**Mini steering servo for 1/12-scale racing cars**

**Who and why**
- Club and competition racers need fast, accurate steering from a servo that fits a narrow pan-car chassis.
- Volume: 6,000 a year.

**Performance at 7.4 V**
- 0.76 N·m at stall, which is a 50 N track-rod force on a 15 mm horn
- 800°/s unloaded
- Travel programmable up to ±90°
- Holds 0.19 N·m for a whole race at 40 °C ambient
- Free play at the output: 1° at most
- Peak draw: 17.5 W

**Size and mass**
- At most 14 mm thick, 42 mm long over the mounting ears and 40 mm tall, output included
- At most 25 g without the lead wires

**Must fit**
- Four M2.5 or M3 chassis screws on a 33.6 × 6.2 mm pattern, with room for 5.5 mm screw heads
- Output axis 7.5 mm from the pattern's centre, on its long centreline
- Standard 25-tooth horn spline, 5.9 mm across, with an M3 horn screw
- Receiver header: three 0.64 mm square pins at 2.54 mm pitch, supply in the centre
- Supply 4.8 to 8.4 V; command pulses of 1 to 2 ms at 50 to 333 Hz

**Environment**
- Carpet and dry asphalt: dust, vibration and kerb knocks. No water.

**Cost**
- Works cost under $60, tested and packed.

**Maker**
- A small radio-control firm with machining, printing, sheet-metal, moulding and electronics assembly. Its gear hobs start at module 0.3. Regular suppliers cover castings, powder metal, heat treatment, plating, springs, rubber, circuit boards and catalogue components.

## Design

**What the steering asks of the drive**

The worst steady case is a wheel jammed against a kerb: 0.76 N·m at the output, with 50 N pulling sideways on the spline. The power limit sets the motor current. At 7.4 V, 17.5 W is 2.36 A, and the logic takes 0.01 A of that, so the controller holds the motor to 2.35 A.

A motor 10 mm across fits the thickness limit, with room for walls. A brushless motor would run cooler, but it needs six power switches and costs more. The price aim favours a bought coreless brushed motor, 10 × 15 mm, with four switches. It gives 1.82 mN·m/A, so about 4.2 mN·m at the limit after its own friction, and it runs at 38,000 rpm. For 800°/s, or 133 rpm, the ratio must be 285:1.

**Five stages on two pins**

Four stages would need 4.1:1 each. Wheels beside the output must clear its 4.2 mm hub. With 6.6 mm between the axes, that limits their radius to under 4.5 mm, or 28 teeth at module 0.3. The pinion would then have fewer than seven teeth. Even seven leave only 0.08 mm between the root and the bore for a 1.5 mm pin.

Five stages fit: 10:32, 7:28, 9:26, 9:26 and 12:32. Compound gears alternate between a 1.2 mm outer pin and a 1.5 mm centre pin. Motor and output axes stand 15 mm apart, which puts the motor at the far end of the case and leaves the output end free for the sensor.

The first stage has module 0.15. At module 0.3 its centre distance would be 6.3 mm, and the motor would stick out through the end wall. Our hobs don't go that fine, so both its gears are parted from drawn brass pinion rod. The other stages are hobbed in 16MnCr5 and case-hardened.

Face widths follow the load: 0.7, 0.8, 1.2, 2.4 and 4 mm. The last mesh carries 0.76 / 0.0048 = 158 N. I estimate root stresses up to 600 MPa with notch factors, which rules out brass there. Each of the first four wheels has a broached hole and is pressed onto the turned-down teeth of its pinion, so the teeth carry the torque and the press fit only holds the wheel in place.

With reamed bores, 0.02 mm over their pins and up to 0.028, the output would have 1.1° of free play on average and up to 1.3°. Tighter reaming would risk binding, because a bore closes a little when its wheel is pressed on. So the third and fourth pinions are honed after pressing, to 0.008 mm over their pins and at most 0.010. The fourth gear's two meshes push it the same way, so its play counts 1 + 1.8/3.9 = 1.46 times at the output wheel's 4.8 mm radius. There 0.012 mm less takes off 0.012 × 1.46 / 4.8 = 0.0037 rad, or 0.21°, and the third gear gives another 0.05°: about 0.8° is left. At the loosest, 0.018 mm less takes off 0.4° and leaves 0.9°. Honing adds cost.

If each greased stage passes 92%, five pass 66%: 4.2 mN·m × 285 × 0.66 = 0.79 N·m.

**Holding the output straight**

Plain bushes are cheaper, but their running clearance would add to the steering play. Two ball bearings carry the output, 12.15 mm apart between centres, with the wheel between them. The upper one takes 169 × 8.7/12.15 from the teeth plus 50 × 18/12.15 from the horn, 195 N in all. A 6 × 10 × 2.5 bearing is rated at 218 N static. The lower one, 3 × 8 × 3, takes 72 of its 180 N.

The output is one steel piece: spline, wheel, journals, stop lug and sensor blade. Milling all that from bar is slow, so the blank is metal injection moulded. The wheel is then hobbed, and the journals are ground after hardening.

**A case in three mouldings**

The motor goes in from below and the gears from above, so a deck divides the middle case and a cover closes each end. Milled aluminium would hold the bearings better. But the nylon case weighs under 6 g, and aluminium is twice as dense: it would break the mass limit and cost more machining. I choose PA6-GF30, injection moulded, and machine only the places that need accuracy.

Those places set the gear centres. Two lips and a tongue locate the top cover with 0.02 mm play. They are milled in one set-up with the lower bearing's seat, and the cover's registers likewise with the upper seat. The seats for the pins and the motor's nose are reamed.

The centre pin pushes on the top cover with about 150 N. Directly in nylon that is 150 / (1.5 × 1.65) = 61 MPa. A turned brass bush, 2.3 mm across, brings it down to about 38 MPa.

Thickness follows from the 9.9 mm output wheel, with at least 0.14 mm of air and about 1 mm of wall on each side: 12.3 mm at the widest. In length, the 10 mm motor and the 10 mm bearing stand 15 mm apart, which gives 27.3 mm with walls. The heads of M3 chassis screws leave 28.1 mm.

Four 1.4 × 24 screws run from the bottom cover through the middle case, and reach 3.5 mm into the top cover, where they form their own thread.

**Knowing the angle, and stopping in time**

A magnetic sensor doesn't wear, but it needs a magnet and a second small board near the shaft. The price aim favours a bought potentiometer. Its 220° range covers hard stops at ±100°, where the output's lug meets two blocks in the middle case, 10° past the widest command. A moulded acetal Oldham disc joins the two shafts, and its crush ribs take up the play.

**Board, wires and heat**

The board is 14.6 × 10 mm and lies beside the motor, under the sensor. It carries a 4 V regulator, a microcontroller, a gate driver and the four-switch bridge. The driver needs 4.5 V, so the microcontroller stops driving below that until 4.7 V returns.

Holding 0.19 N·m takes 0.192 / 285 / 0.00182 = 0.37 A, or 0.39 W in the 2.85 Ω winding. I estimate a 55 K rise, which is 95 °C on a 40 °C day. Copper's resistance grows with heat, though, which takes that to about 114 °C. The winding is good for 125 °C, but the controller cuts back at 110 °C.

Two short wires go to the motor. Three go to the sensor in a service loop, so that they can be soldered with the board outside. The lead leaves through a moulded TPE relief, squeezed by 0.15 mm from each side when the case closes. A bought plug with crimped contacts ends it. A die-cut foam pad fills the gap under the motor.

**Assembly and service**

1. Press the lower bearing and both pins into the deck.
2. Bond the pinion to the motor shaft, and glue the motor in from below.
3. Press the wheels onto their pinions, hone and wash the third and fourth bores, then grease and stack the four gears.
4. Fit the output with its upper bearing, then the top cover with its bush.
5. Glue in the sensor from below with the spline jigged at mid-travel.
6. Solder and programme the board outside, then lay in relief and board.
7. Close the bottom cover with its pad, drive the screws and calibrate.

The same four screws release both covers, so gears and board can be replaced. Motor and sensor are glued, and are replaced together with the middle case.

**Check against the brief**

The model that follows doesn't have the faster motor of lower resistance called for below, which holds up its release.

- Stall torque 0.76 N·m: to be tested cold, missed hot. Cold, it is 0.79 at a friction of 0.1, but about 0.72 at 0.12, and the faster winding that the speed calls for will lower both, so the grease decides. At 95 °C the winding has about 3.6 Ω and passes 2.0 A, for 0.67 N·m: the motor must have at most 2.4 Ω, and give up only as much torque per amp as the speed needs.
- 50 N on the horn: to be tested. The upper bearing has 12% in hand, but the nylon seats and the lips must hold too.
- 800°/s: missed. The ratio gives exactly 800, with nothing in hand for gear drag. The motor needs a faster winding, by as much as the drag measured on a sample takes away; each 1% costs 1% of the stall torque, which has 4% in hand at a friction of 0.1.
- Travel ±90°: met, with stops at ±100°.
- Holding 0.19 N·m at 40 °C: to be tested. The 114 °C leaves out the gears' friction, which helps to hold, so the heat has to be worked out with it. Moving steadily against that load takes about 0.6 A, and can't go on for ever.
- Free play 1°: to be tested. With the honed bores I expect 0.8° on average and up to 0.9°. At stall the centre pin can bend by about as much as the play in its bore, so the gears must be tried for drag under full load too.
- Peak draw 17.5 W: to be tested. The limit allows 2.36 A × 7.4 V = 17.46 W, with almost nothing in hand for errors in measuring the current.
- Size: met, at 12.3 of 14 thick, 37.2 of 42 over the ears and 35.3 of 40 mm tall. The relief ends inside the ears' length.
- Mass 25 g: 20 to 22 g by estimate, to be weighed.
- Chassis screws, output position, spline and plug: met. The notches take M3 at 33.6 × 6.2 mm, with 0.4 mm between heads and case. The output is 7.5 mm off centre, its spline has 25 teeth on 5.9 mm and an M3 thread, and the plug has 2.54 mm pitch with supply in the centre.
- Supply and command: to be tested. At 4.8 V, a sag of 0.3 V under load already stops the drive, so the drop in lead and plug must be worked out.
- Dust and knocks: to be tested. The seams are unsealed, and the sensor's track can wear. A knock can drive the gears back with more than the stall torque; its peak is still to be calculated for the teeth and the upper bearing.
- Cost: not costed. The $60 needs a costing at 6,000 a year before release. The brushed motor, moulded case and potentiometer serve it.

design.py (build123d, millimetres) builds the pieces and their assembly, and ends with product, the parts list, where each made piece names the folder of its shop programs. Its other words: bodies: what moves as one, the first standing still; joins: how the copies of a body hold; joints: a tree, each at 0 in the pose drawn; stops: copies that meet at the end of a range; couples: gears, screws, belts and cables; cables: drawn only; order: each copy with the way it comes from, and how far; show: about six seconds of the product at work; yearly: how many are made in a year; spec: the ratings, loads, sizes and flows of such a product; drives: what moves each axis; tools: tool points with their payload; tolerances: datums, sizes and fits that matter, by piece. Part 1 of 2:

FILE: design.py
"""Mini digital steering servo: coreless motor, five spur stages, potentiometer feedback, three-part case."""
import math

from build123d import *


# The servo's own frame: X along the case toward the lead, Y across it, Z (heights, _H) from the bottom face to the spline.

# Case
LENGTH, THICK, CORNER_R, WALL = 27.3, 12.3, 0.9, 0.9  # at the widest, where the moulds part
DRAFT, COVER_DRAFT = 0.5, 1
LOWER_SEAM_H, UPPER_SEAM_H = 4.1, 21.7
PARTING_H, SQUARE_R = 11.5, 0.2  # above its mould's parting, the middle case has square corners
SEAM_INSET = (PARTING_H - LOWER_SEAM_H) * math.tan(math.radians(DRAFT))
RIM_L, RIM_W = LENGTH - 2 * SEAM_INSET, THICK - 2 * SEAM_INSET  # at the lower seam
SHOULDER_H, ROOF_H, BOSS_H = 29.7, 30.5, 31.7
ROOF_FROM, ROOF_TO, ROOF_R, ROOF_EDGE = -12, 13.4, 1.2, 0.3
BOSS_D, SHAFT_HOLE_D = 12, 6.3
EAR_H, EAR_T, EAR_SPAN, EAR_R = 25.8, 2, 37.2, 0.5
MOUNT_X, MOUNT_Y, MOUNT_D, MOUNT_MOUTH = 33.6, 6.2, 3.5, 3  # open notches for M2.5 or M3 chassis screws
SCREW_X, SCREW_Y = 24.2, 9.2
SCREW_D, SCREW_L, HEAD_D, HEAD_T = 1.4, 24, 2.7, 1.16
RECESS_D, RECESS_DEPTH, BOTTOM_EDGE = 3, 1.25, 0.3
PANELS, PANEL_DEPTH = [(0, -3.1, 19, 2.2), (-5.5, 1.3, 7, 4.6), (7, 1.3, 5, 4.6)], 0.15  # x, y, length, width
DIMPLE_D, DIMPLE_DEPTH, GATE_D = 2, 0.3, 1
SCREW_WAY_D, PILOT_D, PILOT_DEPTH, SCREW_BOSS_D = 1.55, 1.1, 4.6, 4.6
DECK_UNDER_H, DECK_H, DECK_STEP_X, ROOF_T = 16.7, 17.9, -1.4, 1
CHAMBER_FROM, CHAMBER_W, WELL_W, RIB_T, ROOM_R = -5.1, 10.3, 9, 1, 0.4
ROOF_RECESS_FROM, ROOF_RECESS_TO, ROOF_RECESS_W, ROOF_RECESS_R = -9.2, -1.2, 7, 2
# Two lips locate the top cover across the case and a tongue along it; they are milled in one set-up with the bearing seats
REGISTER_W, REGISTER_PLAY, LIP_HIGH = 10.4, 0.02, 2
TONGUE_X, TONGUE_T, TONGUE_W, TONGUE_ROOM_W, TONGUE_CORE_T = -11.9, 1.5, 4.4, 5, 1.3
SEAT_PLAY, GLUE_GAP, STACK_PLAY, LEAD_IN, EDGE_BREAK = 0.1, 0.2, 0.15, 0.3, 0.2  # STACK_PLAY keeps the covers from closing on what lies between them

# Gear train, motor first: module, pinion teeth, wheel teeth, wheel width; 285:1 in all
# The first stage is brass; the others are hobbed and case-hardened. At 0.76 N m their roots carry 600 MPa at most, and their flanks 2000 of the 2400 allowed.
STAGES = [(0.15, 10, 32, 0.7), (0.3, 7, 28, 0.8), (0.3, 9, 26, 1.2), (0.3, 9, 26, 2.4), (0.3, 12, 32, 4)]
SHIFTS = [0.5, 0.55, 0.5, 0.5, 0.5]  # pinions are shifted out and wheels in
PRESSURE_ANGLE, BACKLASH, PINION_ADDENDUM = 20, 0.008, 0.8  # backlash is for each gear; the short addendum keeps a land on the pinions' tips
WHEEL_GAP, THRUST_LAND, END_PLAY, RUN_PLAY = 0.2, 0.1, 0.05, 0.05
# BORE_PLAY is as reamed: a pinion's bore closes a little when its wheel is pressed on. The third and fourth are honed after that, to HONED_PLAY.
BORE_PLAY, STUB_PRESS, PIN_PRESS, BUSH_PRESS, RING_PRESS = 0.02, 0.01, 0.01, 0.02, 0.03
HONED_PLAY, HONE_BAND = 0.008, 0.002  # with these the output has about 0.8 degrees of free play
FIT_BAND = 0.008  # how far the bush and the seats that add to that play may stray
CENTRES = [module * (pinion + wheel) / 2 for module, pinion, wheel, _ in STAGES]
WHEEL_H = [DECK_H + WHEEL_GAP * (k + 1) + sum(s[3] for s in STAGES[:k]) for k in range(len(STAGES))]
OUTPUT_X = 7.5
CENTRE_PIN_X = OUTPUT_X - CENTRES[4]
OUTER_PIN_X = CENTRE_PIN_X - CENTRES[3]
MOTOR_X = OUTER_PIN_X - CENTRES[0]
AXES_X = [MOTOR_X, OUTER_PIN_X, CENTRE_PIN_X, OUTER_PIN_X, CENTRE_PIN_X, OUTPUT_X]
PIN_BOSS_D, REAMED_PLAY, POINT_ANGLE = 3.2, 0.01, 118  # the pins are pressed into the deck, and slide into the cover
CENTRE_PIN, OUTER_PIN = (1.5, 14, 15.85), (1.2, 10, DECK_UNDER_H + END_PLAY)  # diameter, length, height of the lower end
BUSH_D, BUSH_L = 2.3, 1.9
GEAR_BORE = {k: pin[0] + (HONED_PLAY if k > 2 else BORE_PLAY) for k, pin in ((1, OUTER_PIN), (2, CENTRE_PIN), (3, OUTER_PIN), (4, CENTRE_PIN))}
GEAR_L = {k: STAGES[k - 1][3] + STAGES[k][3] + 2 * WHEEL_GAP - END_PLAY for k in GEAR_BORE}  # from the underside of its wheel
GEAR_L[4] -= THRUST_LAND  # the bush stands proud of the ceiling
STUBS = {1: (2.3, 1.7), 2: (2.9, 2.3), 3: (2.9, 2.3), 4: (3.8, 3.2)}  # a pinion's teeth are turned down to key its wheel: their tips, the wheel's drilled hole
# A press fit would split the motor pinion's thin hub, and load the rotor; retaining compound holds 24 mN m, five times the stall torque.
MOTOR_PINION_H, MOTOR_PINION_L, BOND_GAP = 17.7, 1.7, 0.02

# Output
SPLINE_D, SPLINE_ROOT_D, SPLINE_TEETH, SPLINE_FLAT = 5.9, 5.3, 25, 0.15  # standard 25T servo horn spline
SPLINE_TOP_H, SPLINE_EDGE, HORN_R = 35.3, 0.2, 15
HORN_SCREW_D, HORN_TAP_DRILL, HORN_THREAD_DEPTH, HORN_HOLE_DEPTH = 3, 2.5, 4.2, 5.2  # M3 horn screw
# The bearings stand 12 apart, with the wheel between them. At stall, with 50 N on the horn, they carry 195 and 72 N; their static ratings are 218 and 180.
UPPER_BEARING, LOWER_BEARING = (6, 10, 2.5), (3, 8, 3)  # open MR106 and 693: bore, outside, width
RING_T, CAGE_SINK, JOURNAL_PRESS, JOURNAL_PLAY = 0.45, 0.2, 0.002, 0.004
OUTPUT_WHEEL_H = WHEEL_H[4]
UPPER_BEARING_H = OUTPUT_WHEEL_H + STAGES[4][3] + WHEEL_GAP
BUSH_H = UPPER_BEARING_H - THRUST_LAND
CUP_TOP_H = WHEEL_H[1] - WHEEL_GAP
LOWER_BEARING_H = CUP_TOP_H - LOWER_BEARING[2]
JOURNAL_TOP_H = UPPER_BEARING_H + UPPER_BEARING[2] + SEAT_PLAY
LAND_D, HUB_D = 6.8, 4.2
LUG_W, LUG_HIGH, LUG_R = 2.1, 4.7, 2.5
TRAVEL, STOP_ANGLE = 90, 100  # the controller's widest setting, and the hard stops beyond it
CUP_FROM, CUP_FLOOR_T, SPOUT_D = 2.5, 0.9, 6.4
# The pins' seats: X, diameter, height of the mouth, depth
CENTRE_SEAT = (CENTRE_PIN_X, CENTRE_PIN[0] - PIN_PRESS, WHEEL_H[1] - END_PLAY, WHEEL_H[1] - END_PLAY - CENTRE_PIN[2])
OUTER_SEAT = (OUTER_PIN_X, OUTER_PIN[0] - PIN_PRESS, WHEEL_H[0] - END_PLAY, WHEEL_H[0] - END_PLAY - DECK_UNDER_H)  # right through the deck
COVER_SEAT = (OUTER_PIN_X, OUTER_PIN[0] + REAMED_PLAY, OUTPUT_WHEEL_H, OUTER_PIN[2] + OUTER_PIN[1] + STACK_PLAY - OUTPUT_WHEEL_H)
CENTRE_BOSS_H = 14.4

# Motor, sensor and board
MOTOR_D, MOTOR_L, MOTOR_NOSE_D, MOTOR_NOSE_L, MOTOR_SHAFT_D, MOTOR_SHAFT_OUT = 10, 15, 3.5, 0.8, 0.8, 2.7
MOTOR_TAG_X, MOTOR_TAG_Y, MOTOR_TAG_L, TAG_W, TAG_T = 2.6, 2, 0.6, 0.8, 0.2
MOTOR_REAR_H = DECK_UNDER_H - MOTOR_L
BLADE_T, BLADE_L, COUPLER_D, COUPLER_WEB, COUPLER_PLAY = 1, 1.2, 4, 0.6, 0.1
CRUSH_R, CRUSH_PITCH, CRUSH = 0.2, 1.2, 0.03  # ribs that take the backlash out of the coupler
GATE_FLAT = 0.4  # sinks the coupler's gate, so that its vestige clears the spout
COUPLER_L = 2 * BLADE_L + COUPLER_WEB
BLADE_ROOT_H = LOWER_BEARING_H - THRUST_LAND
COUPLER_H = BLADE_ROOT_H - COUPLER_PLAY - COUPLER_L
POT_W, POT_T, POT_BUSH_D, POT_BUSH_L, POT_SHAFT_D, POT_SHAFT_OUT = 8, 3, 4.5, 0.5, 2, 1.8
POT_H = COUPLER_H + BLADE_L - COUPLER_PLAY - POT_SHAFT_OUT
POT_TAG_DOWN, POT_TAG_PITCH, POT_TAG_L, POT_RIB_PITCH = 2.5, 1.8, 1.2, 5
BOARD_FROM, BOARD_TO, BOARD_W, BOARD_T, BOARD_NOTCH = -2.2, 12.4, 10, 0.8, 1.5
BOARD_H = 4.9
BOARD_TOP_H = BOARD_H + BOARD_T
PARTITION_FROM, RAIL_FROM, RAIL_TO = -5.5, -1.5, 9.5
DRIVER_ROOM_W, DRIVER_ROOM_HIGH, LEDGE_W = 4, 2, 1.2
PAD_L, PAD_W, PAD_T, PAD_X = 4.5, 6, 1.2, -8.5  # squeezed by a third under the motor

# Lead and plug
WIRE_D, MOTOR_WIRE_D, POT_WIRE_D = 1.4, 0.7, 0.6  # inner wires
LEAD_H = 7.8
LOOP_R, LOOP_H = 1.8, 11.9  # the sensor wires' service loop
BOOT_W, BOOT_T, BOOT_L, BOOT_TAPER = 6.4, 3.6, 4.8, 3
NECK_W, NECK_T, FLANGE_W, FLANGE_T, FLANGE_L = 5.6, 2.8, 6.8, 3.8, 0.9
NECK_SQUEEZE = 0.15  # from each side, a fifth of the rubber, so that the closed case grips the wires
PLUG_PITCH, PLUG_PIN = 2.54, 0.64  # receiver header of square pins
PLUG_L, PLUG_W, PLUG_T, PLUG_KEY, GRIP_L, GRIP_W = 13.8, 7.9, 2.6, 0.6, 4.5, 8.7
WINDOW_FROM, WINDOW_TO, WINDOW_DEPTH, LATCH_FROM, LATCH_W = 7.3, 8.7, 1.0, 3.8, 1.6
CONTACT_W, CONTACT_FROM, CONTACT_TO, CONTACT_PLAY = 1.6, 3, 13.1, 0.02
PLUG_AT, PLUG_TURN = (60.3, 6, 3.9), (109, 44, 38)
LEAD_RUN = [(-8.7, 26, 6.3, 0), (-6.7, 33, 6, 5), (-2.5, 39.5, 5.5, 10), (3.5, 46, 5, 10), (9, 53, 4.5, 20), (18.5, 59.8, 4.5, 30),
            (28, 63, 4.5, 30), (36.5, 62.8, 4.5, 25), (42.8, 59.2, 4.5, 0), (47.3, 53, 4.5, -35), (49.7, 45, 4, -60),
            (51.3, 35.3, 3.5, -85), (52, 25.5, 3, -110), (52.8, 17.8, 2.6, -140), (52.8, 12, 2.3, -180), (53.3, 7.2, 2.2, -200),
            (56, 4.8, 2.2, -205)]

# Solder holes in the board: x, y
LEAD_PADS = [(8.2, k * WIRE_D) for k in (-1, 0, 1)]  # ground, supply, signal
MOTOR_PADS = [(5.9, k * 3.4) for k in (-1, 1)]
POT_PADS = [(6.6, k * POT_TAG_PITCH) for k in (-1, 0, 1)]  # ground, wiper, 4 V

FOOT = (Align.CENTER, Align.CENTER, Align.MIN)
HEAD = (Align.CENTER, Align.CENTER, Align.MAX)


def level(height):
    return Plane.XY.offset(height)


def pinion_d(stage):
    module, count, _, _ = STAGES[stage]
    return module * (count + 2 * (PINION_ADDENDUM + SHIFTS[stage]))


def wheel_d(stage):
    module, _, count, _ = STAGES[stage]
    return module * (count + 2 * (1 - SHIFTS[stage]))


def root_d(module, count, shift):
    return module * (count + 2 * (shift - 1.25))


def teeth(module, count, shift, tip_d):
    """The outline of a hobbed involute gear, with rounded roots and a tooth on +X."""
    alpha = math.radians(PRESSURE_ANGLE)
    pitch_r, root_r, tip_r = module * count / 2, root_d(module, count, shift) / 2, tip_d / 2
    base_r = pitch_r * math.cos(alpha)
    start_r = math.hypot(base_r, max(pitch_r * math.sin(alpha) - module * (1 - shift) / math.sin(alpha), 0))
    thickness = module * (math.pi / 2 + 2 * shift * math.tan(alpha)) - BACKLASH

    def half(r):
        roll = math.acos(min(base_r / r, 1))
        return thickness / (2 * pitch_r) + math.tan(alpha) - alpha - math.tan(roll) + roll

    def polar(r, angle):
        return r * math.cos(angle), r * math.sin(angle)

    radii = [start_r + (tip_r - start_r) * (k / 4) ** 1.5 for k in range(5)]
    step, foot = 2 * math.pi / count, half(start_r)
    with BuildLine(mode=Mode.PRIVATE) as tooth:
        for side in (-1, 1):
            Spline(*[polar(r, side * half(r)) for r in radii])
        ThreePointArc(polar(tip_r, -half(tip_r)), polar(tip_r, 0), polar(tip_r, half(tip_r)))
        ThreePointArc(polar(start_r, foot), polar(root_r, step / 2), polar(start_r, step - foot))
    return Face(Wire([edge.rotate(Axis.Z, k * 360 / count) for k in range(count) for edge in tooth.edges()]))


def pin_seat(d, depth, lead_in):
    """A hole along +Z, with a lead-in and a drill's point."""
    point_l = d / 2 / math.tan(math.radians(POINT_ANGLE / 2))
    with BuildPart(mode=Mode.PRIVATE) as seat:
        with BuildSketch(Plane.XZ):
            Polygon((0, 0), (d / 2 + lead_in, 0), (d / 2, lead_in), (d / 2, depth), (0, depth + point_l), align=None)
        revolve(axis=Axis.Z)
    return seat.part


def make_top_cover():
    ceiling, chamber_x, chamber_l = ROOF_H - ROOF_T, (CHAMBER_FROM + OUTPUT_X) / 2, OUTPUT_X - CHAMBER_FROM
    with BuildPart() as cover:
        # skirt and ears below the parting, walls and roof above it
        with BuildSketch(level(EAR_H)):
            RectangleRounded(LENGTH, THICK, CORNER_R)
        extrude(amount=UPPER_SEAM_H - EAR_H, taper=COVER_DRAFT)
        with BuildSketch(level(EAR_H)):
            RectangleRounded(EAR_SPAN, THICK, EAR_R)
        extrude(amount=-EAR_T, taper=COVER_DRAFT)
        with BuildSketch(level(EAR_H)):
            RectangleRounded(LENGTH, THICK, CORNER_R)
        extrude(amount=SHOULDER_H - EAR_H, taper=COVER_DRAFT)
        with BuildSketch(level(EAR_H)):
            with Locations(((ROOF_FROM + ROOF_TO) / 2, 0)):
                RectangleRounded(ROOF_TO - ROOF_FROM, THICK, ROOF_R)
        extrude(amount=ROOF_H - EAR_H, taper=COVER_DRAFT)
        fillet(cover.edges().group_by(Axis.Z)[-1], ROOF_EDGE)
        with BuildSketch(level(SHOULDER_H)):
            with Locations((OUTPUT_X, 0)):
                Circle(BOSS_D / 2)
        extrude(amount=BOSS_H - SHOULDER_H, taper=COVER_DRAFT)
        fillet(cover.edges().group_by(Axis.Z)[-1], ROOF_EDGE)
        # mounting notches
        with BuildSketch(level(EAR_H)):
            with GridLocations(MOUNT_X, MOUNT_Y, 2, 2):
                Circle(MOUNT_D / 2)
            with GridLocations(EAR_SPAN, MOUNT_Y, 2, 2):
                Rectangle(EAR_SPAN - MOUNT_X, MOUNT_MOUTH)
        extrude(amount=-EAR_T, mode=Mode.SUBTRACT)
        # gear chamber
        with BuildSketch(level(UPPER_SEAM_H)):
            with Locations((chamber_x, 0)):
                SlotCenterToCenter(chamber_l, CHAMBER_W)
        extrude(amount=UPPER_BEARING_H - UPPER_SEAM_H, taper=DRAFT, mode=Mode.SUBTRACT)
        with BuildSketch(level(ceiling)):
            with Locations(((ROOF_RECESS_FROM + ROOF_RECESS_TO) / 2, 0)):
                RectangleRounded(ROOF_RECESS_TO - ROOF_RECESS_FROM, ROOF_RECESS_W, ROOF_RECESS_R)
        extrude(amount=UPPER_BEARING_H - ceiling, taper=-COVER_DRAFT, mode=Mode.SUBTRACT)
        # registers for the lips and the tongue; the tongue's room runs on to core out the end wall
        with BuildSketch(level(UPPER_SEAM_H)):
            with Locations((chamber_x, 0)):
                SlotCenterToCenter(chamber_l, REGISTER_W)
            with Locations((TONGUE_X, 0)):
                SlotOverall(TONGUE_ROOM_W, TONGUE_T + REGISTER_PLAY, rotation=90)
        extrude(amount=LIP_HIGH + STACK_PLAY, mode=Mode.SUBTRACT)
        with BuildSketch(level(UPPER_SEAM_H)):
            with Locations((TONGUE_X, 0)):
                SlotOverall(TONGUE_W, TONGUE_CORE_T, rotation=90)
        extrude(amount=SHOULDER_H - ROOF_T - UPPER_SEAM_H, taper=DRAFT, mode=Mode.SUBTRACT)
        # a boss, braced by a web, seats the outer pin and ends its gears' play
        x, seat_d, mouth, depth = COVER_SEAT
        with BuildSketch(level(ceiling)):
            with Locations((x, 0)):
                Rectangle(ROOF_T, CHAMBER_W + WALL)
        extrude(amount=mouth + LEAD_IN - ceiling, taper=DRAFT)
        with BuildSketch(level(ceiling)):
            with Locations((x, 0)):
                Circle(PIN_BOSS_D / 2)
        extrude(amount=mouth - ceiling, taper=DRAFT)
        add(Pos(x, 0, mouth) * pin_seat(seat_d, depth, LEAD_IN), mode=Mode.SUBTRACT)
        # seat of the centre pin's bush, in a beam from wall to wall
        with Locations((CENTRE_PIN_X, 0, BUSH_H)):
            Cylinder((BUSH_D - BUSH_PRESS) / 2, BUSH_L, align=FOOT, mode=Mode.SUBTRACT)
        # sliding seat of the upper bearing, led in from the chamber's wall and relieved over the inner ring
        seat_r = UPPER_BEARING[1] / 2
        with Locations((OUTPUT_X, 0, UPPER_BEARING_H)):
            Cylinder(seat_r, JOURNAL_TOP_H - UPPER_BEARING_H, align=FOOT, mode=Mode.SUBTRACT)
            Cone(seat_r + SEAT_PLAY - REGISTER_PLAY, seat_r, 2 * LEAD_IN, align=FOOT, mode=Mode.SUBTRACT)
            Cylinder(LAND_D / 2 + RING_T, JOURNAL_TOP_H + THRUST_LAND - UPPER_BEARING_H, align=FOOT, mode=Mode.SUBTRACT)
            Cylinder(SHAFT_HOLE_D / 2, BOSS_H - UPPER_BEARING_H, align=FOOT, mode=Mode.SUBTRACT)
        # pilot holes for the case screws
        with Locations(level(UPPER_SEAM_H)), GridLocations(SCREW_X, SCREW_Y, 2, 2):
            Cylinder(PILOT_D / 2, PILOT_DEPTH, align=FOOT, mode=Mode.SUBTRACT)
            Cone(SCREW_WAY_D / 2, PILOT_D / 2, LEAD_IN, align=FOOT, mode=Mode.SUBTRACT)
    return cover.part


def lug_room(high):
    """What the output's lug sweeps from stop to stop, standing on the origin."""
    apex, flank = Vector(-LUG_W / 2 / math.sin(math.radians(STOP_ANGLE)), 0), Vector(THICK, 0).rotate(Axis.Z, STOP_ANGLE)
    with BuildPart(mode=Mode.PRIVATE) as room:
        Cone(CHAMBER_W / 2 - high * math.tan(math.radians(DRAFT)), CHAMBER_W / 2, high, align=FOOT)
        with BuildSketch():
            Polygon((apex.X, 0), (apex.X + flank.X, flank.Y), (-THICK, 0), (apex.X + flank.X, -flank.Y), align=None)
        extrude(amount=high, taper=DRAFT, mode=Mode.SUBTRACT)
    return room.part


def make_middle_case():
    lip_h, lip_y, slope = UPPER_SEAM_H + LIP_HIGH, (REGISTER_W - REGISTER_PLAY) / 2, math.tan(math.radians(DRAFT))
    cup_under_h, pocket_r = LOWER_BEARING_H - CUP_FLOOR_T, (LOWER_BEARING[1] - RING_PRESS) / 2
    with BuildPart() as case:
        with BuildSketch(level(PARTING_H)):
            RectangleRounded(LENGTH, THICK, CORNER_R)
        extrude(amount=LOWER_SEAM_H - PARTING_H, taper=DRAFT)
        with BuildSketch(level(PARTING_H)):
            RectangleRounded(LENGTH, THICK, SQUARE_R)
        extrude(amount=UPPER_SEAM_H - PARTING_H, taper=DRAFT)
        # the lips and the tongue that locate the top cover, each with a lead-in
        with BuildSketch(Plane.YZ.offset(CHAMBER_FROM)) as lips:
            with Locations((0, UPPER_SEAM_H)):
                Rectangle(2 * lip_y, LIP_HIGH, align=(Align.CENTER, Align.MIN))
            chamfer(lips.vertices().group_by(Axis.Y)[-1], LEAD_IN)
        extrude(amount=OUTPUT_X - LUG_W / 2 - CHAMBER_FROM)
        with BuildSketch(level(UPPER_SEAM_H)):
            with Locations((TONGUE_X, 0)):
                SlotOverall(TONGUE_W, TONGUE_T, rotation=90)
        tongue = extrude(amount=LIP_HIGH)
        chamfer(tongue.edges().group_by(Axis.Z)[-1], LEAD_IN)
        # the well for the lower gears, deeper under the first
        with BuildSketch(level(lip_h)):
            with Locations(((CHAMBER_FROM + CENTRE_PIN_X) / 2, 0)):
                SlotCenterToCenter(CENTRE_PIN_X - CHAMBER_FROM, WELL_W)
        extrude(amount=DECK_H - lip_h, taper=DRAFT, mode=Mode.SUBTRACT)
        with Locations((DECK_STEP_X, 0, DECK_H)):
            Box(OUTPUT_X - DECK_STEP_X, CHAMBER_W, CUP_TOP_H - DECK_H, align=(Align.MIN, Align.CENTER, Align.MIN))
        # the way of the lower bearing, and the room for the output's lug: the two blocks that remain are its stops
        with Locations((OUTPUT_X, 0, CUP_TOP_H)):
            way_r, high = pocket_r + SEAT_PLAY, lip_h - CUP_TOP_H
            Cone(way_r, way_r + high * slope, high, align=FOOT, mode=Mode.SUBTRACT)
            add(lug_room(high), mode=Mode.SUBTRACT)
        # the room under the deck, and a pocket that cores out the end block
        with BuildSketch(level(LOWER_SEAM_H)):
            RectangleRounded(LENGTH - 2 * WALL, THICK - 2 * WALL, ROOM_R)
        extrude(amount=DECK_UNDER_H - LOWER_SEAM_H, taper=DRAFT, mode=Mode.SUBTRACT)
        with BuildSketch(level(DECK_UNDER_H)):
            with Locations((TONGUE_X + ROOM_R, 0)):
                SlotOverall(TONGUE_ROOM_W, TONGUE_T, rotation=90)
        extrude(amount=UPPER_SEAM_H - ROOF_T - DECK_UNDER_H, taper=DRAFT, mode=Mode.SUBTRACT)
        # the lower bearing's cup is tied to three walls; under it a spout carries the sensor, and beside it a boss the centre pin
        with Locations((CUP_FROM, 0, cup_under_h)):
            Box((LENGTH - WALL) / 2 - CUP_FROM, THICK - WALL, DECK_UNDER_H - cup_under_h, align=(Align.MIN, Align.CENTER, Align.MIN))
        for x, boss_d, foot in ((OUTPUT_X, SPOUT_D, POT_H), (CENTRE_PIN_X, PIN_BOSS_D + 2 * ROOM_R, CENTRE_BOSS_H)):
            with BuildSketch(level(DECK_UNDER_H)):
                with Locations((x, 0)):
                    Circle(boss_d / 2)
            extrude(amount=foot - DECK_UNDER_H, taper=DRAFT)
        with Locations((OUTPUT_X, 0, CUP_TOP_H)):
            Cylinder(pocket_r, LOWER_BEARING[2], align=HEAD, mode=Mode.SUBTRACT)
            Cone(pocket_r, pocket_r + SEAT_PLAY, 2 * LEAD_IN, align=HEAD, mode=Mode.SUBTRACT)
        with BuildSketch(level(POT_H)):
            with Locations((OUTPUT_X, 0)):
                Circle((POT_BUSH_D + SEAT_PLAY) / 2)
        extrude(amount=LOWER_BEARING_H - POT_H, taper=DRAFT, mode=Mode.SUBTRACT)
        # pin seats, each in a thrust land
        for x, seat_d, mouth, depth in (CENTRE_SEAT, OUTER_SEAT):
            with Locations((x, 0, mouth)):
                Cylinder(PIN_BOSS_D / 2 - ROOM_R, WHEEL_GAP, align=HEAD)
            add(Location((x, 0, mouth), (180, 0, 0)) * pin_seat(seat_d, depth, THRUST_LAND), mode=Mode.SUBTRACT)
        # a way for a screw in each corner
        with Locations(level(DECK_UNDER_H)), GridLocations(SCREW_X, SCREW_Y, 2, 2):
            for length, align, flip in ((DECK_UNDER_H - LOWER_SEAM_H, HEAD, 1), (UPPER_SEAM_H - DECK_UNDER_H, FOOT, -1)):
                Cone(*(SCREW_WAY_D / 2 + length * slope, SCREW_WAY_D / 2)[::flip], length, align=align, mode=Mode.SUBTRACT)
        # a curved wall closes the motor's pocket; it and four ribs, which key the sensor, end as the board's ledges
        with BuildSketch(level(DECK_UNDER_H)):
            with Locations((MOTOR_X, 0)):
                Circle((MOTOR_D + GLUE_GAP) / 2 + RIB_T)
                Circle((MOTOR_D + GLUE_GAP) / 2, mode=Mode.SUBTRACT)
            split(bisect_by=Plane.YZ.offset(PARTITION_FROM))
            with Locations((MOTOR_X + (MOTOR_D + GLUE_GAP + RIB_T) / 2, 0)), GridLocations(0, DRIVER_ROOM_W + WALL, 1, 2):
                Rectangle(RIB_T, LEDGE_W)
        extrude(amount=BOARD_TOP_H - DECK_UNDER_H, taper=DRAFT)
        for y in (-1, 1):
            with BuildSketch(level(cup_under_h)):
                with Locations((OUTPUT_X, y * (POT_W + GLUE_GAP + THICK - WALL) / 4)), GridLocations(POT_RIB_PITCH, 0, 2, 1):
                    Rectangle(WALL, (THICK - WALL - POT_W - GLUE_GAP) / 2)
            extrude(amount=BOARD_TOP_H - cup_under_h, taper=DRAFT)
        # a notch between the curved wall's two ledges clears the gate driver, wherever the board lies in its play
        with BuildSketch(level(BOARD_TOP_H)):
            with Locations((MOTOR_X + MOTOR_D / 2, 0)):
                Rectangle(3 * RIB_T, DRIVER_ROOM_W)
        extrude(amount=DRIVER_ROOM_HIGH, taper=DRAFT, mode=Mode.SUBTRACT)
        # seat for the motor's nose, and lead-ins for it and the sensor's bush
        with Locations((MOTOR_X, 0, DECK_UNDER_H)):
            Cylinder((MOTOR_NOSE_D + REAMED_PLAY) / 2, DECK_H - DECK_UNDER_H, align=FOOT, mode=Mode.SUBTRACT)
        for x, seat_d, mouth in ((MOTOR_X, MOTOR_NOSE_D + REAMED_PLAY, DECK_UNDER_H), (OUTPUT_X, POT_BUSH_D + SEAT_PLAY, POT_H)):
            with Locations((x, 0, mouth)):
                Cone(seat_d / 2 + EDGE_BREAK, seat_d / 2 - REAMED_PLAY, EDGE_BREAK, align=FOOT, mode=Mode.SUBTRACT)
        # notch for the strain relief
        with BuildSketch(level(LOWER_SEAM_H)):
            with Locations((LENGTH / 2, 0)):
                Rectangle(3 * WALL, NECK_W + SEAT_PLAY)
        extrude(amount=LEAD_H + NECK_T / 2 - NECK_SQUEEZE - LOWER_SEAM_H, taper=DRAFT, mode=Mode.SUBTRACT)
    return case.part


def make_bottom_cover():
    with BuildPart() as cover:
        with BuildSketch(level(LOWER_SEAM_H)):
            RectangleRounded(RIM_L, RIM_W, CORNER_R)
        extrude(amount=-LOWER_SEAM_H, taper=COVER_DRAFT)
        fillet(cover.edges().group_by(Axis.Z)[0], BOTTOM_EDGE)
        # the room between four screw bosses, two of which are cut back to clear the motor
        with BuildPart(mode=Mode.SUBTRACT):
            with BuildSketch(level(LOWER_SEAM_H)):
                RectangleRounded(LENGTH - 2 * WALL, THICK - 2 * WALL, ROOM_R)
            extrude(amount=WALL - LOWER_SEAM_H, taper=COVER_DRAFT)
            with BuildSketch(level(WALL)):
                with GridLocations(SCREW_X, SCREW_Y, 2, 2):
                    Circle(SCREW_BOSS_D / 2)
            extrude(amount=LOWER_SEAM_H - WALL, taper=COVER_DRAFT, mode=Mode.SUBTRACT)
            with BuildSketch(level(LOWER_SEAM_H)):
                with Locations((MOTOR_X, 0)):
                    Circle(MOTOR_D / 2 + GLUE_GAP)
            extrude(amount=MOTOR_REAR_H - SEAT_PLAY - LOWER_SEAM_H, taper=COVER_DRAFT)
        # two rails locate the cover and keep the board under its ledges
        for y in (-1, 1):
            with BuildSketch(level(WALL)):
                with Locations(((RAIL_FROM + RAIL_TO) / 2, y * (THICK - 3 * WALL - SEAT_PLAY) / 2)):
                    Rectangle(RAIL_TO - RAIL_FROM, WALL)
            extrude(amount=BOARD_H - STACK_PLAY - WALL, taper=DRAFT)
            with Locations(((RAIL_FROM + RAIL_TO) / 2, y * (THICK / 2 - WALL), WALL)):
                Box(RAIL_TO - RAIL_FROM, WALL / 2, LOWER_SEAM_H - WALL, align=FOOT)
        # a tongue closes the strain relief's notch
        with BuildSketch(level(LOWER_SEAM_H)):
            with Locations((RIM_L / 2, 0)):
                Rectangle(WALL - SEAM_INSET, NECK_W, align=(Align.MAX, Align.CENTER))
        extrude(amount=LEAD_H - NECK_T / 2 + NECK_SQUEEZE - LOWER_SEAM_H, taper=COVER_DRAFT)
        # screw heads lie in recesses that are open at the corners
        with BuildSketch():
            with GridLocations(SCREW_X + RECESS_D, SCREW_Y + RECESS_D, 2, 2):
                RectangleRounded(2 * RECESS_D, 2 * RECESS_D, RECESS_D / 2)
        extrude(amount=RECESS_DEPTH, mode=Mode.SUBTRACT)
        with GridLocations(SCREW_X, SCREW_Y, 2, 2):
            Cylinder(SCREW_WAY_D / 2, LOWER_SEAM_H, align=FOOT, mode=Mode.SUBTRACT)
        # sunk panels, and the dimple round the gate
        with BuildSketch():
            for x, y, length, width in PANELS:
                with Locations((x, y)):
                    Rectangle(length, width)
        extrude(amount=PANEL_DEPTH, mode=Mode.SUBTRACT)
        with BuildSketch():
            Circle(DIMPLE_D / 2)
            Circle(GATE_D / 2, mode=Mode.SUBTRACT)
        extrude(amount=DIMPLE_DEPTH, mode=Mode.SUBTRACT)
    return cover.part


def make_strain_relief():
    """X = 0 is the case's end face, and the wires run along X."""
    with BuildPart() as relief:
        with BuildSketch(Plane.YZ):
            RectangleRounded(BOOT_W, BOOT_T, CORNER_R)
        extrude(amount=BOOT_L, taper=BOOT_TAPER)
        # neck and flange trap it in the wall
        with BuildSketch(Plane.YZ):
            RectangleRounded(NECK_W, NECK_T, EDGE_BREAK)
        extrude(amount=-WALL - SEAT_PLAY)
        with BuildSketch(Plane.YZ.offset(-WALL - SEAT_PLAY)):
            RectangleRounded(FLANGE_W, FLANGE_T, ROOM_R)
        extrude(amount=-FLANGE_L)
        with BuildSketch(Plane.YZ):
            SlotOverall(3 * WIRE_D, WIRE_D)
        extrude(amount=BOOT_L, both=True, mode=Mode.SUBTRACT)
    return relief.part


def pinion_profile(stage):
    """The turned outline of a pinion, as radius and height from its lower end: stub, teeth with a lead-in, thrust land."""
    module, count, _, _ = STAGES[stage]
    tip_r, land_r, edge = pinion_d(stage) / 2, root_d(module, count, SHIFTS[stage]) / 2 - REAMED_PLAY, module / 2
    if stage == 0:
        return [(tip_r, 0), (tip_r, MOTOR_PINION_L - edge), (tip_r - edge, MOTOR_PINION_L)]
    stub_r, stub_l, top = STUBS[stage][0] / 2, STAGES[stage - 1][3], GEAR_L[stage]
    return [(stub_r - THRUST_LAND, 0), (stub_r, THRUST_LAND), (stub_r, stub_l), (tip_r, stub_l), (tip_r, top - THRUST_LAND - edge),
            (tip_r - edge, top - THRUST_LAND), (land_r, top - THRUST_LAND), (land_r, top)]


def pinion(stage, bore):
    module, count, _, _ = STAGES[stage]
    profile = pinion_profile(stage)
    length = profile[-1][1]
    with BuildPart() as gear:
        with BuildSketch(Plane.XZ):
            Polygon((0, 0), *profile, (0, length), align=None)
        revolve(axis=Axis.Z)
        extrude(teeth(module, count, SHIFTS[stage], pinion_d(stage) + SEAT_PLAY * module), amount=length, mode=Mode.INTERSECT)
        Hole(bore / 2)
    return gear.part


def stub_hole(k):
    """The broached hole of wheel k: the teeth of its pinion, tight on their turned-down tips."""
    module, count, _, _ = STAGES[k]
    with BuildSketch(mode=Mode.PRIVATE) as hole:
        add(teeth(module, count, SHIFTS[k], STUBS[k][0] - STUB_PRESS))
        Circle(STUBS[k][1] / 2)
    return hole.sketch


def wheel(k):
    """The wheel of one stage, which is pressed onto the pinion of the next."""
    module, _, count, width = STAGES[k - 1]
    with BuildPart() as gear:
        extrude(teeth(module, count, -SHIFTS[k - 1], wheel_d(k - 1)), amount=width)
        extrude(stub_hole(k), amount=width, mode=Mode.SUBTRACT)
    return gear.part


def make_motor_pinion():
    return pinion(0, MOTOR_SHAFT_D + BOND_GAP)


def make_first_gear():
    return wheel(1)


def make_first_pinion():
    return pinion(1, GEAR_BORE[1])


def make_second_gear():
    return wheel(2)


def make_second_pinion():
    return pinion(2, GEAR_BORE[2])


def make_third_gear():
    return wheel(3)


def make_third_pinion():
    return pinion(3, GEAR_BORE[3])


def make_fourth_gear():
    return wheel(4)


def make_fourth_pinion():
    return pinion(4, GEAR_BORE[4])


def make_pin_bush():
    with BuildPart() as bush:
        Cylinder(BUSH_D / 2, BUSH_L, align=FOOT)
        chamfer(bush.edges().group_by(Axis.Z)[-1], THRUST_LAND)
        add(pin_seat(CENTRE_PIN[0] + REAMED_PLAY, BUSH_L, EDGE_BREAK), mode=Mode.SUBTRACT)
    return bush.part


def spline():
    """The outline of the horn's spline: straight flanks, with a flat at each tip and root."""
    step = 360 / SPLINE_TEETH
    corners = [Vector(size / 2, side * SPLINE_FLAT / 2).rotate(Axis.Z, (k + shift) * step)
               for k in range(SPLINE_TEETH) for size, shift in ((SPLINE_D, 0), (SPLINE_ROOT_D, 0.5)) for side in (-1, 1)]
    return Face(Wire.make_polygon(corners))


def output_profile():
    """The turned outline of the output, as radius and height from the underside of its wheel: journal, hub, lug and wheel, land, journal, neck, spline."""
    stub_r, journal_r, tip_r = (LOWER_BEARING[0] - JOURNAL_PLAY) / 2, (UPPER_BEARING[0] + JOURNAL_PRESS) / 2, wheel_d(4) / 2
    end, lug_h, wheel_top = BLADE_ROOT_H - BLADE_L, OUTPUT_WHEEL_H - LUG_HIGH, UPPER_BEARING_H - WHEEL_GAP
    neck_r = SPLINE_ROOT_D / 2 - END_PLAY
    corners = [(stub_r - LEAD_IN, end), (stub_r, end + LEAD_IN), (stub_r, CUP_TOP_H), (HUB_D / 2, CUP_TOP_H), (HUB_D / 2, lug_h), (tip_r, lug_h),
               (tip_r, wheel_top), (LAND_D / 2, wheel_top), (LAND_D / 2, UPPER_BEARING_H), (journal_r, UPPER_BEARING_H),
               (journal_r, JOURNAL_TOP_H - THRUST_LAND), (neck_r, JOURNAL_TOP_H), (neck_r, BOSS_H), (SPLINE_D / 2, BOSS_H),
               (SPLINE_D / 2, SPLINE_TOP_H - SPLINE_EDGE), (SPLINE_D / 2 - SPLINE_EDGE, SPLINE_TOP_H)]
    return [(r, height - OUTPUT_WHEEL_H) for r, height in corners]


def lug_outline():
    """The hub under the output's wheel, and the rib on it that meets the stops."""
    with BuildSketch(mode=Mode.PRIVATE) as lug:
        Circle(HUB_D / 2)
        Rectangle(THICK / 2, LUG_W, align=(Align.MIN, Align.CENTER))
        fillet(lug.vertices().filter_by_position(Axis.X, 0, HUB_D / 2), LUG_R)
    return lug.sketch


def make_output_gear():
    """Z = 0 is the underside of the wheel."""
    module, _, count, _ = STAGES[4]
    profile = output_profile()
    end, spline_from, top = profile[0][1], BOSS_H - OUTPUT_WHEEL_H, profile[-1][1]
    with BuildPart() as gear:
        with BuildSketch(Plane.XZ):
            Polygon((0, end), *profile, (0, top), align=None)
        revolve(axis=Axis.Z)
        # the gaps of the wheel, which run on through the lug, and those of the spline
        with BuildSketch(level(-LUG_HIGH)):
            Circle(THICK / 2)
            add(teeth(module, count, -SHIFTS[4], wheel_d(4) + SEAT_PLAY * module), mode=Mode.SUBTRACT)
        extrude(amount=spline_from + LUG_HIGH, mode=Mode.SUBTRACT)
        with BuildSketch(level(spline_from)):
            Circle(THICK / 2)
            add(spline(), mode=Mode.SUBTRACT)
        extrude(amount=top - spline_from, mode=Mode.SUBTRACT)
        # the stop lug, and the blade that drives the sensor
        with BuildSketch():
            Circle(CHAMBER_W / 2)
            add(lug_outline(), mode=Mode.SUBTRACT)
        extrude(amount=-LUG_HIGH, mode=Mode.SUBTRACT)
        with Locations(level(end)), GridLocations(BLADE_T + HUB_D, 0, 2, 1):
            Box(HUB_D, HUB_D, BLADE_L, align=FOOT, mode=Mode.SUBTRACT)
        # thread for the horn screw
        with Locations((0, 0, top)):
            Cylinder(HORN_SCREW_D / 2, HORN_THREAD_DEPTH, align=HEAD, mode=Mode.SUBTRACT)
            Cylinder(HORN_TAP_DRILL / 2, HORN_HOLE_DEPTH, align=HEAD, mode=Mode.SUBTRACT)
            Cone(HORN_SCREW_D / 2, HORN_SCREW_D / 2 + EDGE_BREAK, EDGE_BREAK, align=HEAD, mode=Mode.SUBTRACT)
    return gear.part


def coupler_slot():
    """A slot along X, open toward -Z, between crush ribs. Its lead-in catches a blade that is turned by up to 13 degrees."""
    half = (BLADE_T + SEAT_PLAY) / 2
    with BuildPart(mode=Mode.PRIVATE) as slot:
        with BuildSketch():
            Rectangle(2 * COUPLER_D, 2 * half)
            with GridLocations(CRUSH_PITCH, BLADE_T + 2 * (CRUSH_R - CRUSH), 2, 2):
                Circle(CRUSH_R, mode=Mode.SUBTRACT)
        extrude(amount=BLADE_L)
        with BuildSketch(Plane.YZ):
            Polygon((-half - LEAD_IN, 0), (half + LEAD_IN, 0), (0, half + LEAD_IN), align=None)
        extrude(amount=COUPLER_D, both=True)
    return slot.part


def make_sensor_coupler():
    """An Oldham disc: a slot below takes the sensor's blade, and one above, square to it, the output's. It fits either way up."""
    with BuildPart() as coupler:
        Cylinder(COUPLER_D / 2, COUPLER_L, align=FOOT)
        with Locations(Location(), Location((0, 0, COUPLER_L), (180, 0, 90))):
            add(coupler_slot(), mode=Mode.SUBTRACT)
        with Locations((COUPLER_D / 2, 0, 0)):
            Box(2 * GATE_FLAT, COUPLER_D, COUPLER_L, align=FOOT, mode=Mode.SUBTRACT)
    return coupler.part


def make_control_board():
    with BuildPart() as board:
        with BuildSketch():
            with Locations(((BOARD_FROM + BOARD_TO) / 2, 0)):
                Rectangle(BOARD_TO - BOARD_FROM, BOARD_W)
            with Locations((BOARD_TO, BOARD_W / 2), (BOARD_TO, -BOARD_W / 2)):
                Circle(BOARD_NOTCH, mode=Mode.SUBTRACT)  # clears the case screws
        extrude(amount=BOARD_T)
    return board.part


def make_insulating_pad():
    with BuildPart() as pad:
        with BuildSketch():
            RectangleRounded(PAD_L, PAD_W, WALL)
        extrude(amount=PAD_T)
    return pad.part


def make_motor_can():
    with BuildPart() as can:
        Cylinder(MOTOR_D / 2, MOTOR_L, align=HEAD)
        fillet(can.edges().group_by(Axis.Z)[-1], ROOM_R)
        Cylinder(MOTOR_NOSE_D / 2, MOTOR_NOSE_L, align=FOOT)
        with Locations((MOTOR_TAG_X, 0, -MOTOR_L)), GridLocations(0, 2 * MOTOR_TAG_Y, 1, 2):
            Box(TAG_T, TAG_W, MOTOR_TAG_L, align=HEAD)
        with Locations((0, 0, MOTOR_NOSE_L)):
            Cylinder((MOTOR_SHAFT_D + RUN_PLAY) / 2, MOTOR_L, align=HEAD, mode=Mode.SUBTRACT)
    return can.part


def make_motor_shaft():
    with BuildPart() as shaft:
        with Locations((0, 0, MOTOR_SHAFT_OUT)):
            Cylinder(MOTOR_SHAFT_D / 2, MOTOR_SHAFT_OUT + MOTOR_L - WALL, align=HEAD)
        chamfer(shaft.edges().group_by(Axis.Z)[-1], THRUST_LAND)
    return shaft.part


def make_potentiometer_body():
    with BuildPart() as body:
        with BuildSketch():
            RectangleRounded(POT_W, POT_W, ROOM_R)
        extrude(amount=-POT_T)
        Cylinder(POT_BUSH_D / 2, POT_BUSH_L, align=FOOT)
        with Locations((-(POT_W + POT_TAG_L) / 2, 0, -POT_TAG_DOWN)), GridLocations(0, POT_TAG_PITCH, 1, 3):
            Box(POT_TAG_L, TAG_W, TAG_T, align=HEAD)
        with Locations((0, 0, POT_BUSH_L)):
            Cylinder((POT_SHAFT_D + RUN_PLAY) / 2, POT_T + RUN_PLAY, align=HEAD, mode=Mode.SUBTRACT)
    return body.part


def make_potentiometer_shaft():
    with BuildPart() as shaft:
        with Locations((0, 0, POT_SHAFT_OUT)):
            Cylinder(POT_SHAFT_D / 2, POT_SHAFT_OUT + POT_T - POT_BUSH_L, align=HEAD)
            with GridLocations(0, BLADE_T + POT_SHAFT_D, 1, 2):
                Box(POT_SHAFT_D, POT_SHAFT_D, BLADE_L, align=HEAD, mode=Mode.SUBTRACT)
    return shaft.part


def make_inner_ring(bore, outside, width):
    with BuildPart() as ring:
        Cylinder(bore / 2 + RING_T, width, align=FOOT)
        Hole(bore / 2)
    return ring.part


def make_outer_ring(bore, outside, width):
    """The outer ring, with the balls and their cage."""
    with BuildPart() as ring:
        Cylinder(outside / 2, width, align=FOOT)
        Hole(bore / 2 + RING_T + RUN_PLAY)
        with Locations((0, 0, 0), (0, 0, width)):
            Cylinder(outside / 2 - RING_T, 2 * CAGE_SINK, mode=Mode.SUBTRACT)
    return ring.part


def make_pin(d, length):
    with BuildPart() as pin:
        Cylinder(d / 2, length, align=FOOT)
        chamfer(pin.edges().filter_by(GeomType.CIRCLE), d / 10)
    return pin.part


def make_case_screw():
    with BuildPart() as screw:
        Cylinder(HEAD_D / 2, HEAD_T, align=FOOT)
        fillet(screw.edges().group_by(Axis.Z)[-1], HEAD_T / 2)
        Cylinder(SCREW_D / 2, SCREW_L, align=HEAD)
        chamfer(screw.edges().group_by(Axis.Z)[0], SCREW_D / 3)
        with Locations((0, 0, HEAD_T)):
            for angle in (0, 90):  # cross recess
                Box(HEAD_D * 0.6, HEAD_D * 0.14, HEAD_T * 0.6, rotation=(0, 0, angle), align=HEAD, mode=Mode.SUBTRACT)
    return screw.part


def make_plug_housing():
    """Three-way receiver plug: the wires enter at X = 0, and the latches are on +Z."""
    along = (Align.MIN, Align.CENTER, Align.CENTER)
    from_top = (Align.MIN, Align.CENTER, Align.MAX)
    with BuildPart() as plug:
        Box(PLUG_L, PLUG_W, PLUG_T, align=along)
        chamfer(plug.edges().filter_by(Axis.X).group_by(Axis.Z)[0], PLUG_KEY / 2, PLUG_KEY)  # keys it in the receiver
        Box(GRIP_L, GRIP_W, PLUG_T, align=along)
        with GridLocations(0, PLUG_PITCH, 1, 3):
            Box(CONTACT_TO, CONTACT_W + CONTACT_PLAY, CONTACT_W + CONTACT_PLAY, align=along, mode=Mode.SUBTRACT)
        with BuildSketch(Plane.YZ.offset(PLUG_L)):
            with GridLocations(PLUG_PITCH, 0, 3, 1):
                Rectangle(CONTACT_W, CONTACT_W)
        extrude(amount=CONTACT_TO - PLUG_L, taper=30, mode=Mode.SUBTRACT)
        with Locations((WINDOW_FROM, 0, PLUG_T / 2)):
            Box(WINDOW_TO - WINDOW_FROM, GRIP_W, WINDOW_DEPTH, align=from_top, mode=Mode.SUBTRACT)
        with Locations((LATCH_FROM, 0, PLUG_T / 2)), GridLocations(0, PLUG_PITCH, 1, 4):
            Box(WINDOW_FROM - LATCH_FROM, PLUG_PITCH - LATCH_W, WINDOW_DEPTH, align=from_top, mode=Mode.SUBTRACT)
    return plug.part


def make_socket_contact():
    along = (Align.MIN, Align.CENTER, Align.CENTER)
    with BuildPart() as contact:
        with Locations((WINDOW_FROM, 0, 0)):
            Box(CONTACT_TO - WINDOW_FROM, CONTACT_W, CONTACT_W, align=along)
        with BuildSketch(Plane.YZ.offset(CONTACT_FROM)):
            Circle(CONTACT_W / 2 - CONTACT_PLAY)  # crimp barrel
        extrude(amount=WINDOW_FROM - CONTACT_FROM)
        with Locations((WINDOW_TO, 0, 0)):
            Box(CONTACT_TO - WINDOW_TO, PLUG_PIN, PLUG_PIN, align=along, mode=Mode.SUBTRACT)
    return contact.part


LIE = Location(Plane(origin=(0, 0, THICK / 2), x_dir=(0, 1, 0), z_dir=(-1, 0, 0)))
PLUG = Location(PLUG_AT, PLUG_TURN)
UP, DOWN = [-1, 0, 0], [1, 0, 0]

# Each gear is turned so that its teeth mesh with those of the next, the output standing at centre.
TURNS = [0] * len(AXES_X)
for k in reversed(range(len(STAGES))):
    toward = 180 if AXES_X[k] < AXES_X[k + 1] else 0
    TURNS[k] = (toward + 180 + (180 - (TURNS[k + 1] - toward) * STAGES[k][2]) / STAGES[k][1]) % 360


def on_axis(k, height):
    return LIE * Location((AXES_X[k], 0, height), (0, 0, TURNS[k]))


def point(x, y, height, frame=LIE):
    return list((frame * Pos(x, y, height)).position)


def stop(place, way, frame=LIE):
    """A point of a cable, and its direction there."""
    return ["case", point(*place, frame), list(Vector(point(*way, frame)) - frame.position)]


def lead_wire(k):
    """Wire k of the ribbon (-1, 0 or 1), from the board through the strain relief to its contact."""
    y = k * WIRE_D
    inside = [stop((*LEAD_PADS[k + 1], BOARD_TOP_H), (0.5, 0, 0.87)),
              stop((LENGTH / 2 - WALL - FLANGE_L, y, LEAD_H), (1, 0, 0)),
              stop((LENGTH / 2 + BOOT_L, y, LEAD_H), (1, 0, 0))]
    centres = [Vector(point(LENGTH / 2 + BOOT_L, 0, LEAD_H)), *(Vector(row[:3]) for row in LEAD_RUN), Vector(PLUG_AT)]
    run = [Vector(inside[-1][1])]
    for before, here, after, row in zip(centres, centres[1:], centres[2:], LEAD_RUN):
        left, lean = Vector(0, 0, 1).cross(after - before).normalized(), math.radians(row[3])
        run.append(here - (Vector(0, 0, math.cos(lean)) + left * math.sin(lean)) * y)
    in_plug = [stop((x, k * PLUG_PITCH, 0), (1, 0, 0), PLUG) for x in (0, CONTACT_FROM)]
    run.append(Vector(in_plug[0][1]))
    outside = [["case", list(here), list(((here - before).normalized() + (after - here).normalized()).normalized())]
               for before, here, after in zip(run, run[1:], run[2:])]
    return {"d": WIRE_D, "finish": "black plastic", "through": inside + outside + in_plug}

def motor_wire(k, colour):
    """From the motor's tag, which stands clear of the middle case, along the floor to the far half of the board: 13 long, so that the board lifts out."""
    x, y = MOTOR_PADS[k]
    floor, tag_y = (MOTOR_REAR_H + WALL) / 2, math.copysign(MOTOR_TAG_Y, y)
    return {"d": MOTOR_WIRE_D, "finish": colour, "through": [
        stop((MOTOR_X + MOTOR_TAG_X + TAG_T / 2, tag_y, floor), (1, 0, 0)),
        stop((BOARD_FROM, tag_y, floor), (1, 0, 0)),
        stop((x - (BOARD_H - floor), y, floor), (1, 0, 0)),
        stop((x, y, BOARD_H), (0, 0, 1))]}


def sensor_wire(k, colour):
    """From its tag in a loop beside the motor's wall, and under the sensor to the board: 20 long, so that it is soldered with the board outside."""
    (x, y), tag_x, run_h = POT_PADS[k], OUTPUT_X - (POT_W + POT_TAG_L) / 2, BOARD_TOP_H + LOOP_R
    return {"d": POT_WIRE_D, "finish": colour, "through": [
        stop((tag_x, y, POT_H - POT_TAG_DOWN), (0, 0, 1)),
        stop((tag_x, y, LOOP_H), (0, 0, 1)),
        stop((tag_x - LOOP_R, y, LOOP_H + LOOP_R), (-1, 0, 0)),
        stop((tag_x - 2 * LOOP_R, y, LOOP_H), (0, 0, -1)),
        stop((tag_x - 2 * LOOP_R, y, run_h + LOOP_R), (0, 0, -1)),
        stop((tag_x - LOOP_R, y, run_h), (1, 0, 0)),
        stop((x - LOOP_R, y, run_h), (1, 0, 0)),
        stop((x, y, BOARD_TOP_H), (0, 0, -1))]}


MOTOR = "coreless motor 10 x 15, shaft 0.8, 7.4 V, 38000 rpm, 2.85 ohm, 1.82 mN m/A, stall 4.6 mN m at 2.6 A, winding to 125 C"
POT = "servo potentiometer 8 mm, 5k linear, 220 deg, flatted shaft 2"
MR106, B693 = "ball bearing MR106 6 x 10 x 2.5, greased", "ball bearing 693 3 x 8 x 3, greased"
SERVO_PLUG = "servo plug, 3 way, 2.54 mm pitch, gold crimp sockets 3 A"
GEAR_STEEL = "case-hardening steel 16MnCr5"
ORDINALS = ["First", "Second", "Third", "Fourth"]
AXES = ["motor", *[f"{word.lower()} gear" for word in ORDINALS], "output"]
PINIONS = ["Motor pinion-1", *[f"{word} pinion-1" for word in ORDINALS]]
WHEELS = [*[f"{word} gear-1" for word in ORDINALS], "Output gear-1"]
COMPOUNDS = list(zip(AXES[1:], PINIONS[1:], WHEELS))

if __name__ == "__main__":
    screw, contact = make_case_screw(), make_socket_contact()
    assembly = Compound(children=[
        LIE * make_middle_case(),  # Middle case-1
        LIE * make_top_cover(),  # Top cover-1
        LIE * make_bottom_cover(),  # Bottom cover-1
        *[LIE * corner * Location((0, 0, RECESS_DEPTH), (180, 0, 0)) * screw for corner in GridLocations(SCREW_X, SCREW_Y, 2, 2)],  # Case screw
        LIE * Pos(MOTOR_X, 0, DECK_UNDER_H) * make_motor_can(),  # Motor can-1
        on_axis(0, DECK_UNDER_H) * make_motor_shaft(),  # Motor shaft-1
        on_axis(0, MOTOR_PINION_H) * make_motor_pinion(),  # Motor pinion-1
        LIE * Pos(OUTER_PIN_X, 0, OUTER_PIN[2]) * make_pin(*OUTER_PIN[:2]),  # Outer pin-1
        LIE * Pos(CENTRE_PIN_X, 0, CENTRE_PIN[2]) * make_pin(*CENTRE_PIN[:2]),  # Centre pin-1
        LIE * Pos(CENTRE_PIN_X, 0, BUSH_H) * make_pin_bush(),  # Pin bush-1
        on_axis(1, WHEEL_H[0]) * make_first_gear(),  # First gear-1
        on_axis(1, WHEEL_H[0]) * make_first_pinion(),  # First pinion-1
        on_axis(2, WHEEL_H[1]) * make_second_gear(),  # Second gear-1
        on_axis(2, WHEEL_H[1]) * make_second_pinion(),  # Second pinion-1
        on_axis(3, WHEEL_H[2]) * make_third_gear(),  # Third gear-1
        on_axis(3, WHEEL_H[2]) * make_third_pinion(),  # Third pinion-1
        on_axis(4, WHEEL_H[3]) * make_fourth_gear(),  # Fourth gear-1
        on_axis(4, WHEEL_H[3]) * make_fourth_pinion(),  # Fourth pinion-1
        on_axis(5, OUTPUT_WHEEL_H) * make_output_gear(),  # Output gear-1
        on_axis(5, UPPER_BEARING_H) * make_inner_ring(*UPPER_BEARING),  # Upper bearing inner ring-1
        on_axis(5, UPPER_BEARING_H) * make_outer_ring(*UPPER_BEARING),  # Upper bearing outer ring-1
        on_axis(5, LOWER_BEARING_H) * make_inner_ring(*LOWER_BEARING),  # Lower bearing inner ring-1
        on_axis(5, LOWER_BEARING_H) * make_outer_ring(*LOWER_BEARING),  # Lower bearing outer ring-1
        on_axis(5, COUPLER_H) * make_sensor_coupler(),  # Sensor coupler-1
        on_axis(5, POT_H) * make_potentiometer_body(),  # Potentiometer body-1
        on_axis(5, POT_H) * make_potentiometer_shaft(),  # Potentiometer shaft-1
        LIE * Pos(0, 0, BOARD_H) * make_control_board(),  # Control board-1
        LIE * Pos(PAD_X, 0, WALL) * make_insulating_pad(),  # Insulating pad-1
        LIE * Pos(LENGTH / 2, 0, LEAD_H) * make_strain_relief(),  # Strain relief-1
        PLUG * make_plug_housing(),  # Plug housing-1
        *[PLUG * way * contact for way in GridLocations(0, PLUG_PITCH, 1, 3)],  # Socket contact
    ])

product = {
    "name": "Mini digital steering servo",
    "yearly": 6000,
    "pieces": {
        "Top cover": {"folder": "top_cover", "material": "PA6-GF30", "finish": "black plastic"},
        "Middle case": {"folder": "middle_case", "material": "PA6-GF30", "finish": "black plastic"},
        "Bottom cover": {"folder": "bottom_cover", "material": "PA6-GF30", "finish": "black plastic"},
        "Strain relief": {"folder": "strain_relief", "material": "TPE", "finish": "black rubber"},
        "Motor pinion": {"folder": "motor_pinion", "material": "brass C360", "finish": "brass"},
        "First gear": {"folder": "first_gear", "material": "brass C360", "finish": "brass"},
        **{f"{word} gear": {"folder": f"{word.lower()}_gear", "material": GEAR_STEEL, "finish": "steel"} for word in ORDINALS[1:]},
        **{f"{word} pinion": {"folder": f"{word.lower()}_pinion", "material": GEAR_STEEL, "finish": "steel"} for word in ORDINALS},
        "Output gear": {"folder": "output_gear", "material": GEAR_STEEL, "finish": "nickel"},
        "Pin bush": {"folder": "pin_bush", "material": "brass C360", "finish": "brass"},
        "Sensor coupler": {"folder": "sensor_coupler", "material": "acetal (POM)", "finish": "white plastic"},
        "Control board": {"folder": "control_board", "material": "FR4", "finish": "green"},
        "Insulating pad": {"folder": "insulating_pad", "material": "foam", "finish": "dark grey foam"},
        "Case screw": {"bought": "TAPPING 1.4x24", "finish": "blackened steel"},
        "Motor can": {"bought": MOTOR, "material": "steel, nickel plated", "finish": "nickel", "grams": 5.5},
        "Motor shaft": {"bought": MOTOR, "material": "stainless steel", "finish": "steel", "grams": 0.07},
        "Outer pin": {"bought": "hardened ground pin 1.2 x 10, h4", "material": "hardened steel, 60 HRC", "finish": "steel", "grams": 0.09},
        "Centre pin": {"bought": "hardened ground pin 1.5 x 14, h4", "material": "hardened steel, 60 HRC", "finish": "steel", "grams": 0.19},
        "Upper bearing inner ring": {"bought": MR106, "material": "bearing steel 100Cr6", "finish": "steel", "grams": 0.18},
        "Upper bearing outer ring": {"bought": MR106, "material": "bearing steel 100Cr6", "finish": "steel", "grams": 0.4},
        "Lower bearing inner ring": {"bought": B693, "material": "bearing steel 100Cr6", "finish": "steel", "grams": 0.12},
        "Lower bearing outer ring": {"bought": B693, "material": "bearing steel 100Cr6", "finish": "steel", "grams": 0.48},
        "Potentiometer body": {"bought": POT, "material": "PBT-GF30", "finish": "blue plastic", "grams": 0.4},
        "Potentiometer shaft": {"bought": POT, "material": "stainless steel", "finish": "steel", "grams": 0.1},
        "Plug housing": {"bought": SERVO_PLUG, "material": "PA6", "finish": "black plastic", "grams": 0.2},
        "Socket contact": {"bought": SERVO_PLUG, "material": "phosphor bronze", "finish": "gold", "grams": 0.07},
    },
    "bodies": {
        "case": ["Middle case-1"],
        "output": ["Output gear-1", "Upper bearing inner ring-1", "Lower bearing inner ring-1", "Sensor coupler-1", "Potentiometer shaft-1"],
        "motor": ["Motor shaft-1", "Motor pinion-1"],
        **{axis: [small, large] for axis, small, large in COMPOUNDS},
    },
    # Each bearing has one ring pressed and one that slides home against a shoulder; the coupler grips by its ribs.
    "joins": [
        ["Motor can-1", "Middle case-1", "glue"], ["Potentiometer body-1", "Middle case-1", "glue"], ["Insulating pad-1", "Bottom cover-1", "glue"],
        ["Motor pinion-1", "Motor shaft-1", "glue"],
        *[[large, small, "press"] for _, small, large in COMPOUNDS],
        ["Outer pin-1", "Middle case-1", "press"], ["Centre pin-1", "Middle case-1", "press"], ["Pin bush-1", "Top cover-1", "press"],
        ["Upper bearing inner ring-1", "Output gear-1", "press"],
        ["Lower bearing outer ring-1", "Middle case-1", "press"],
    ],
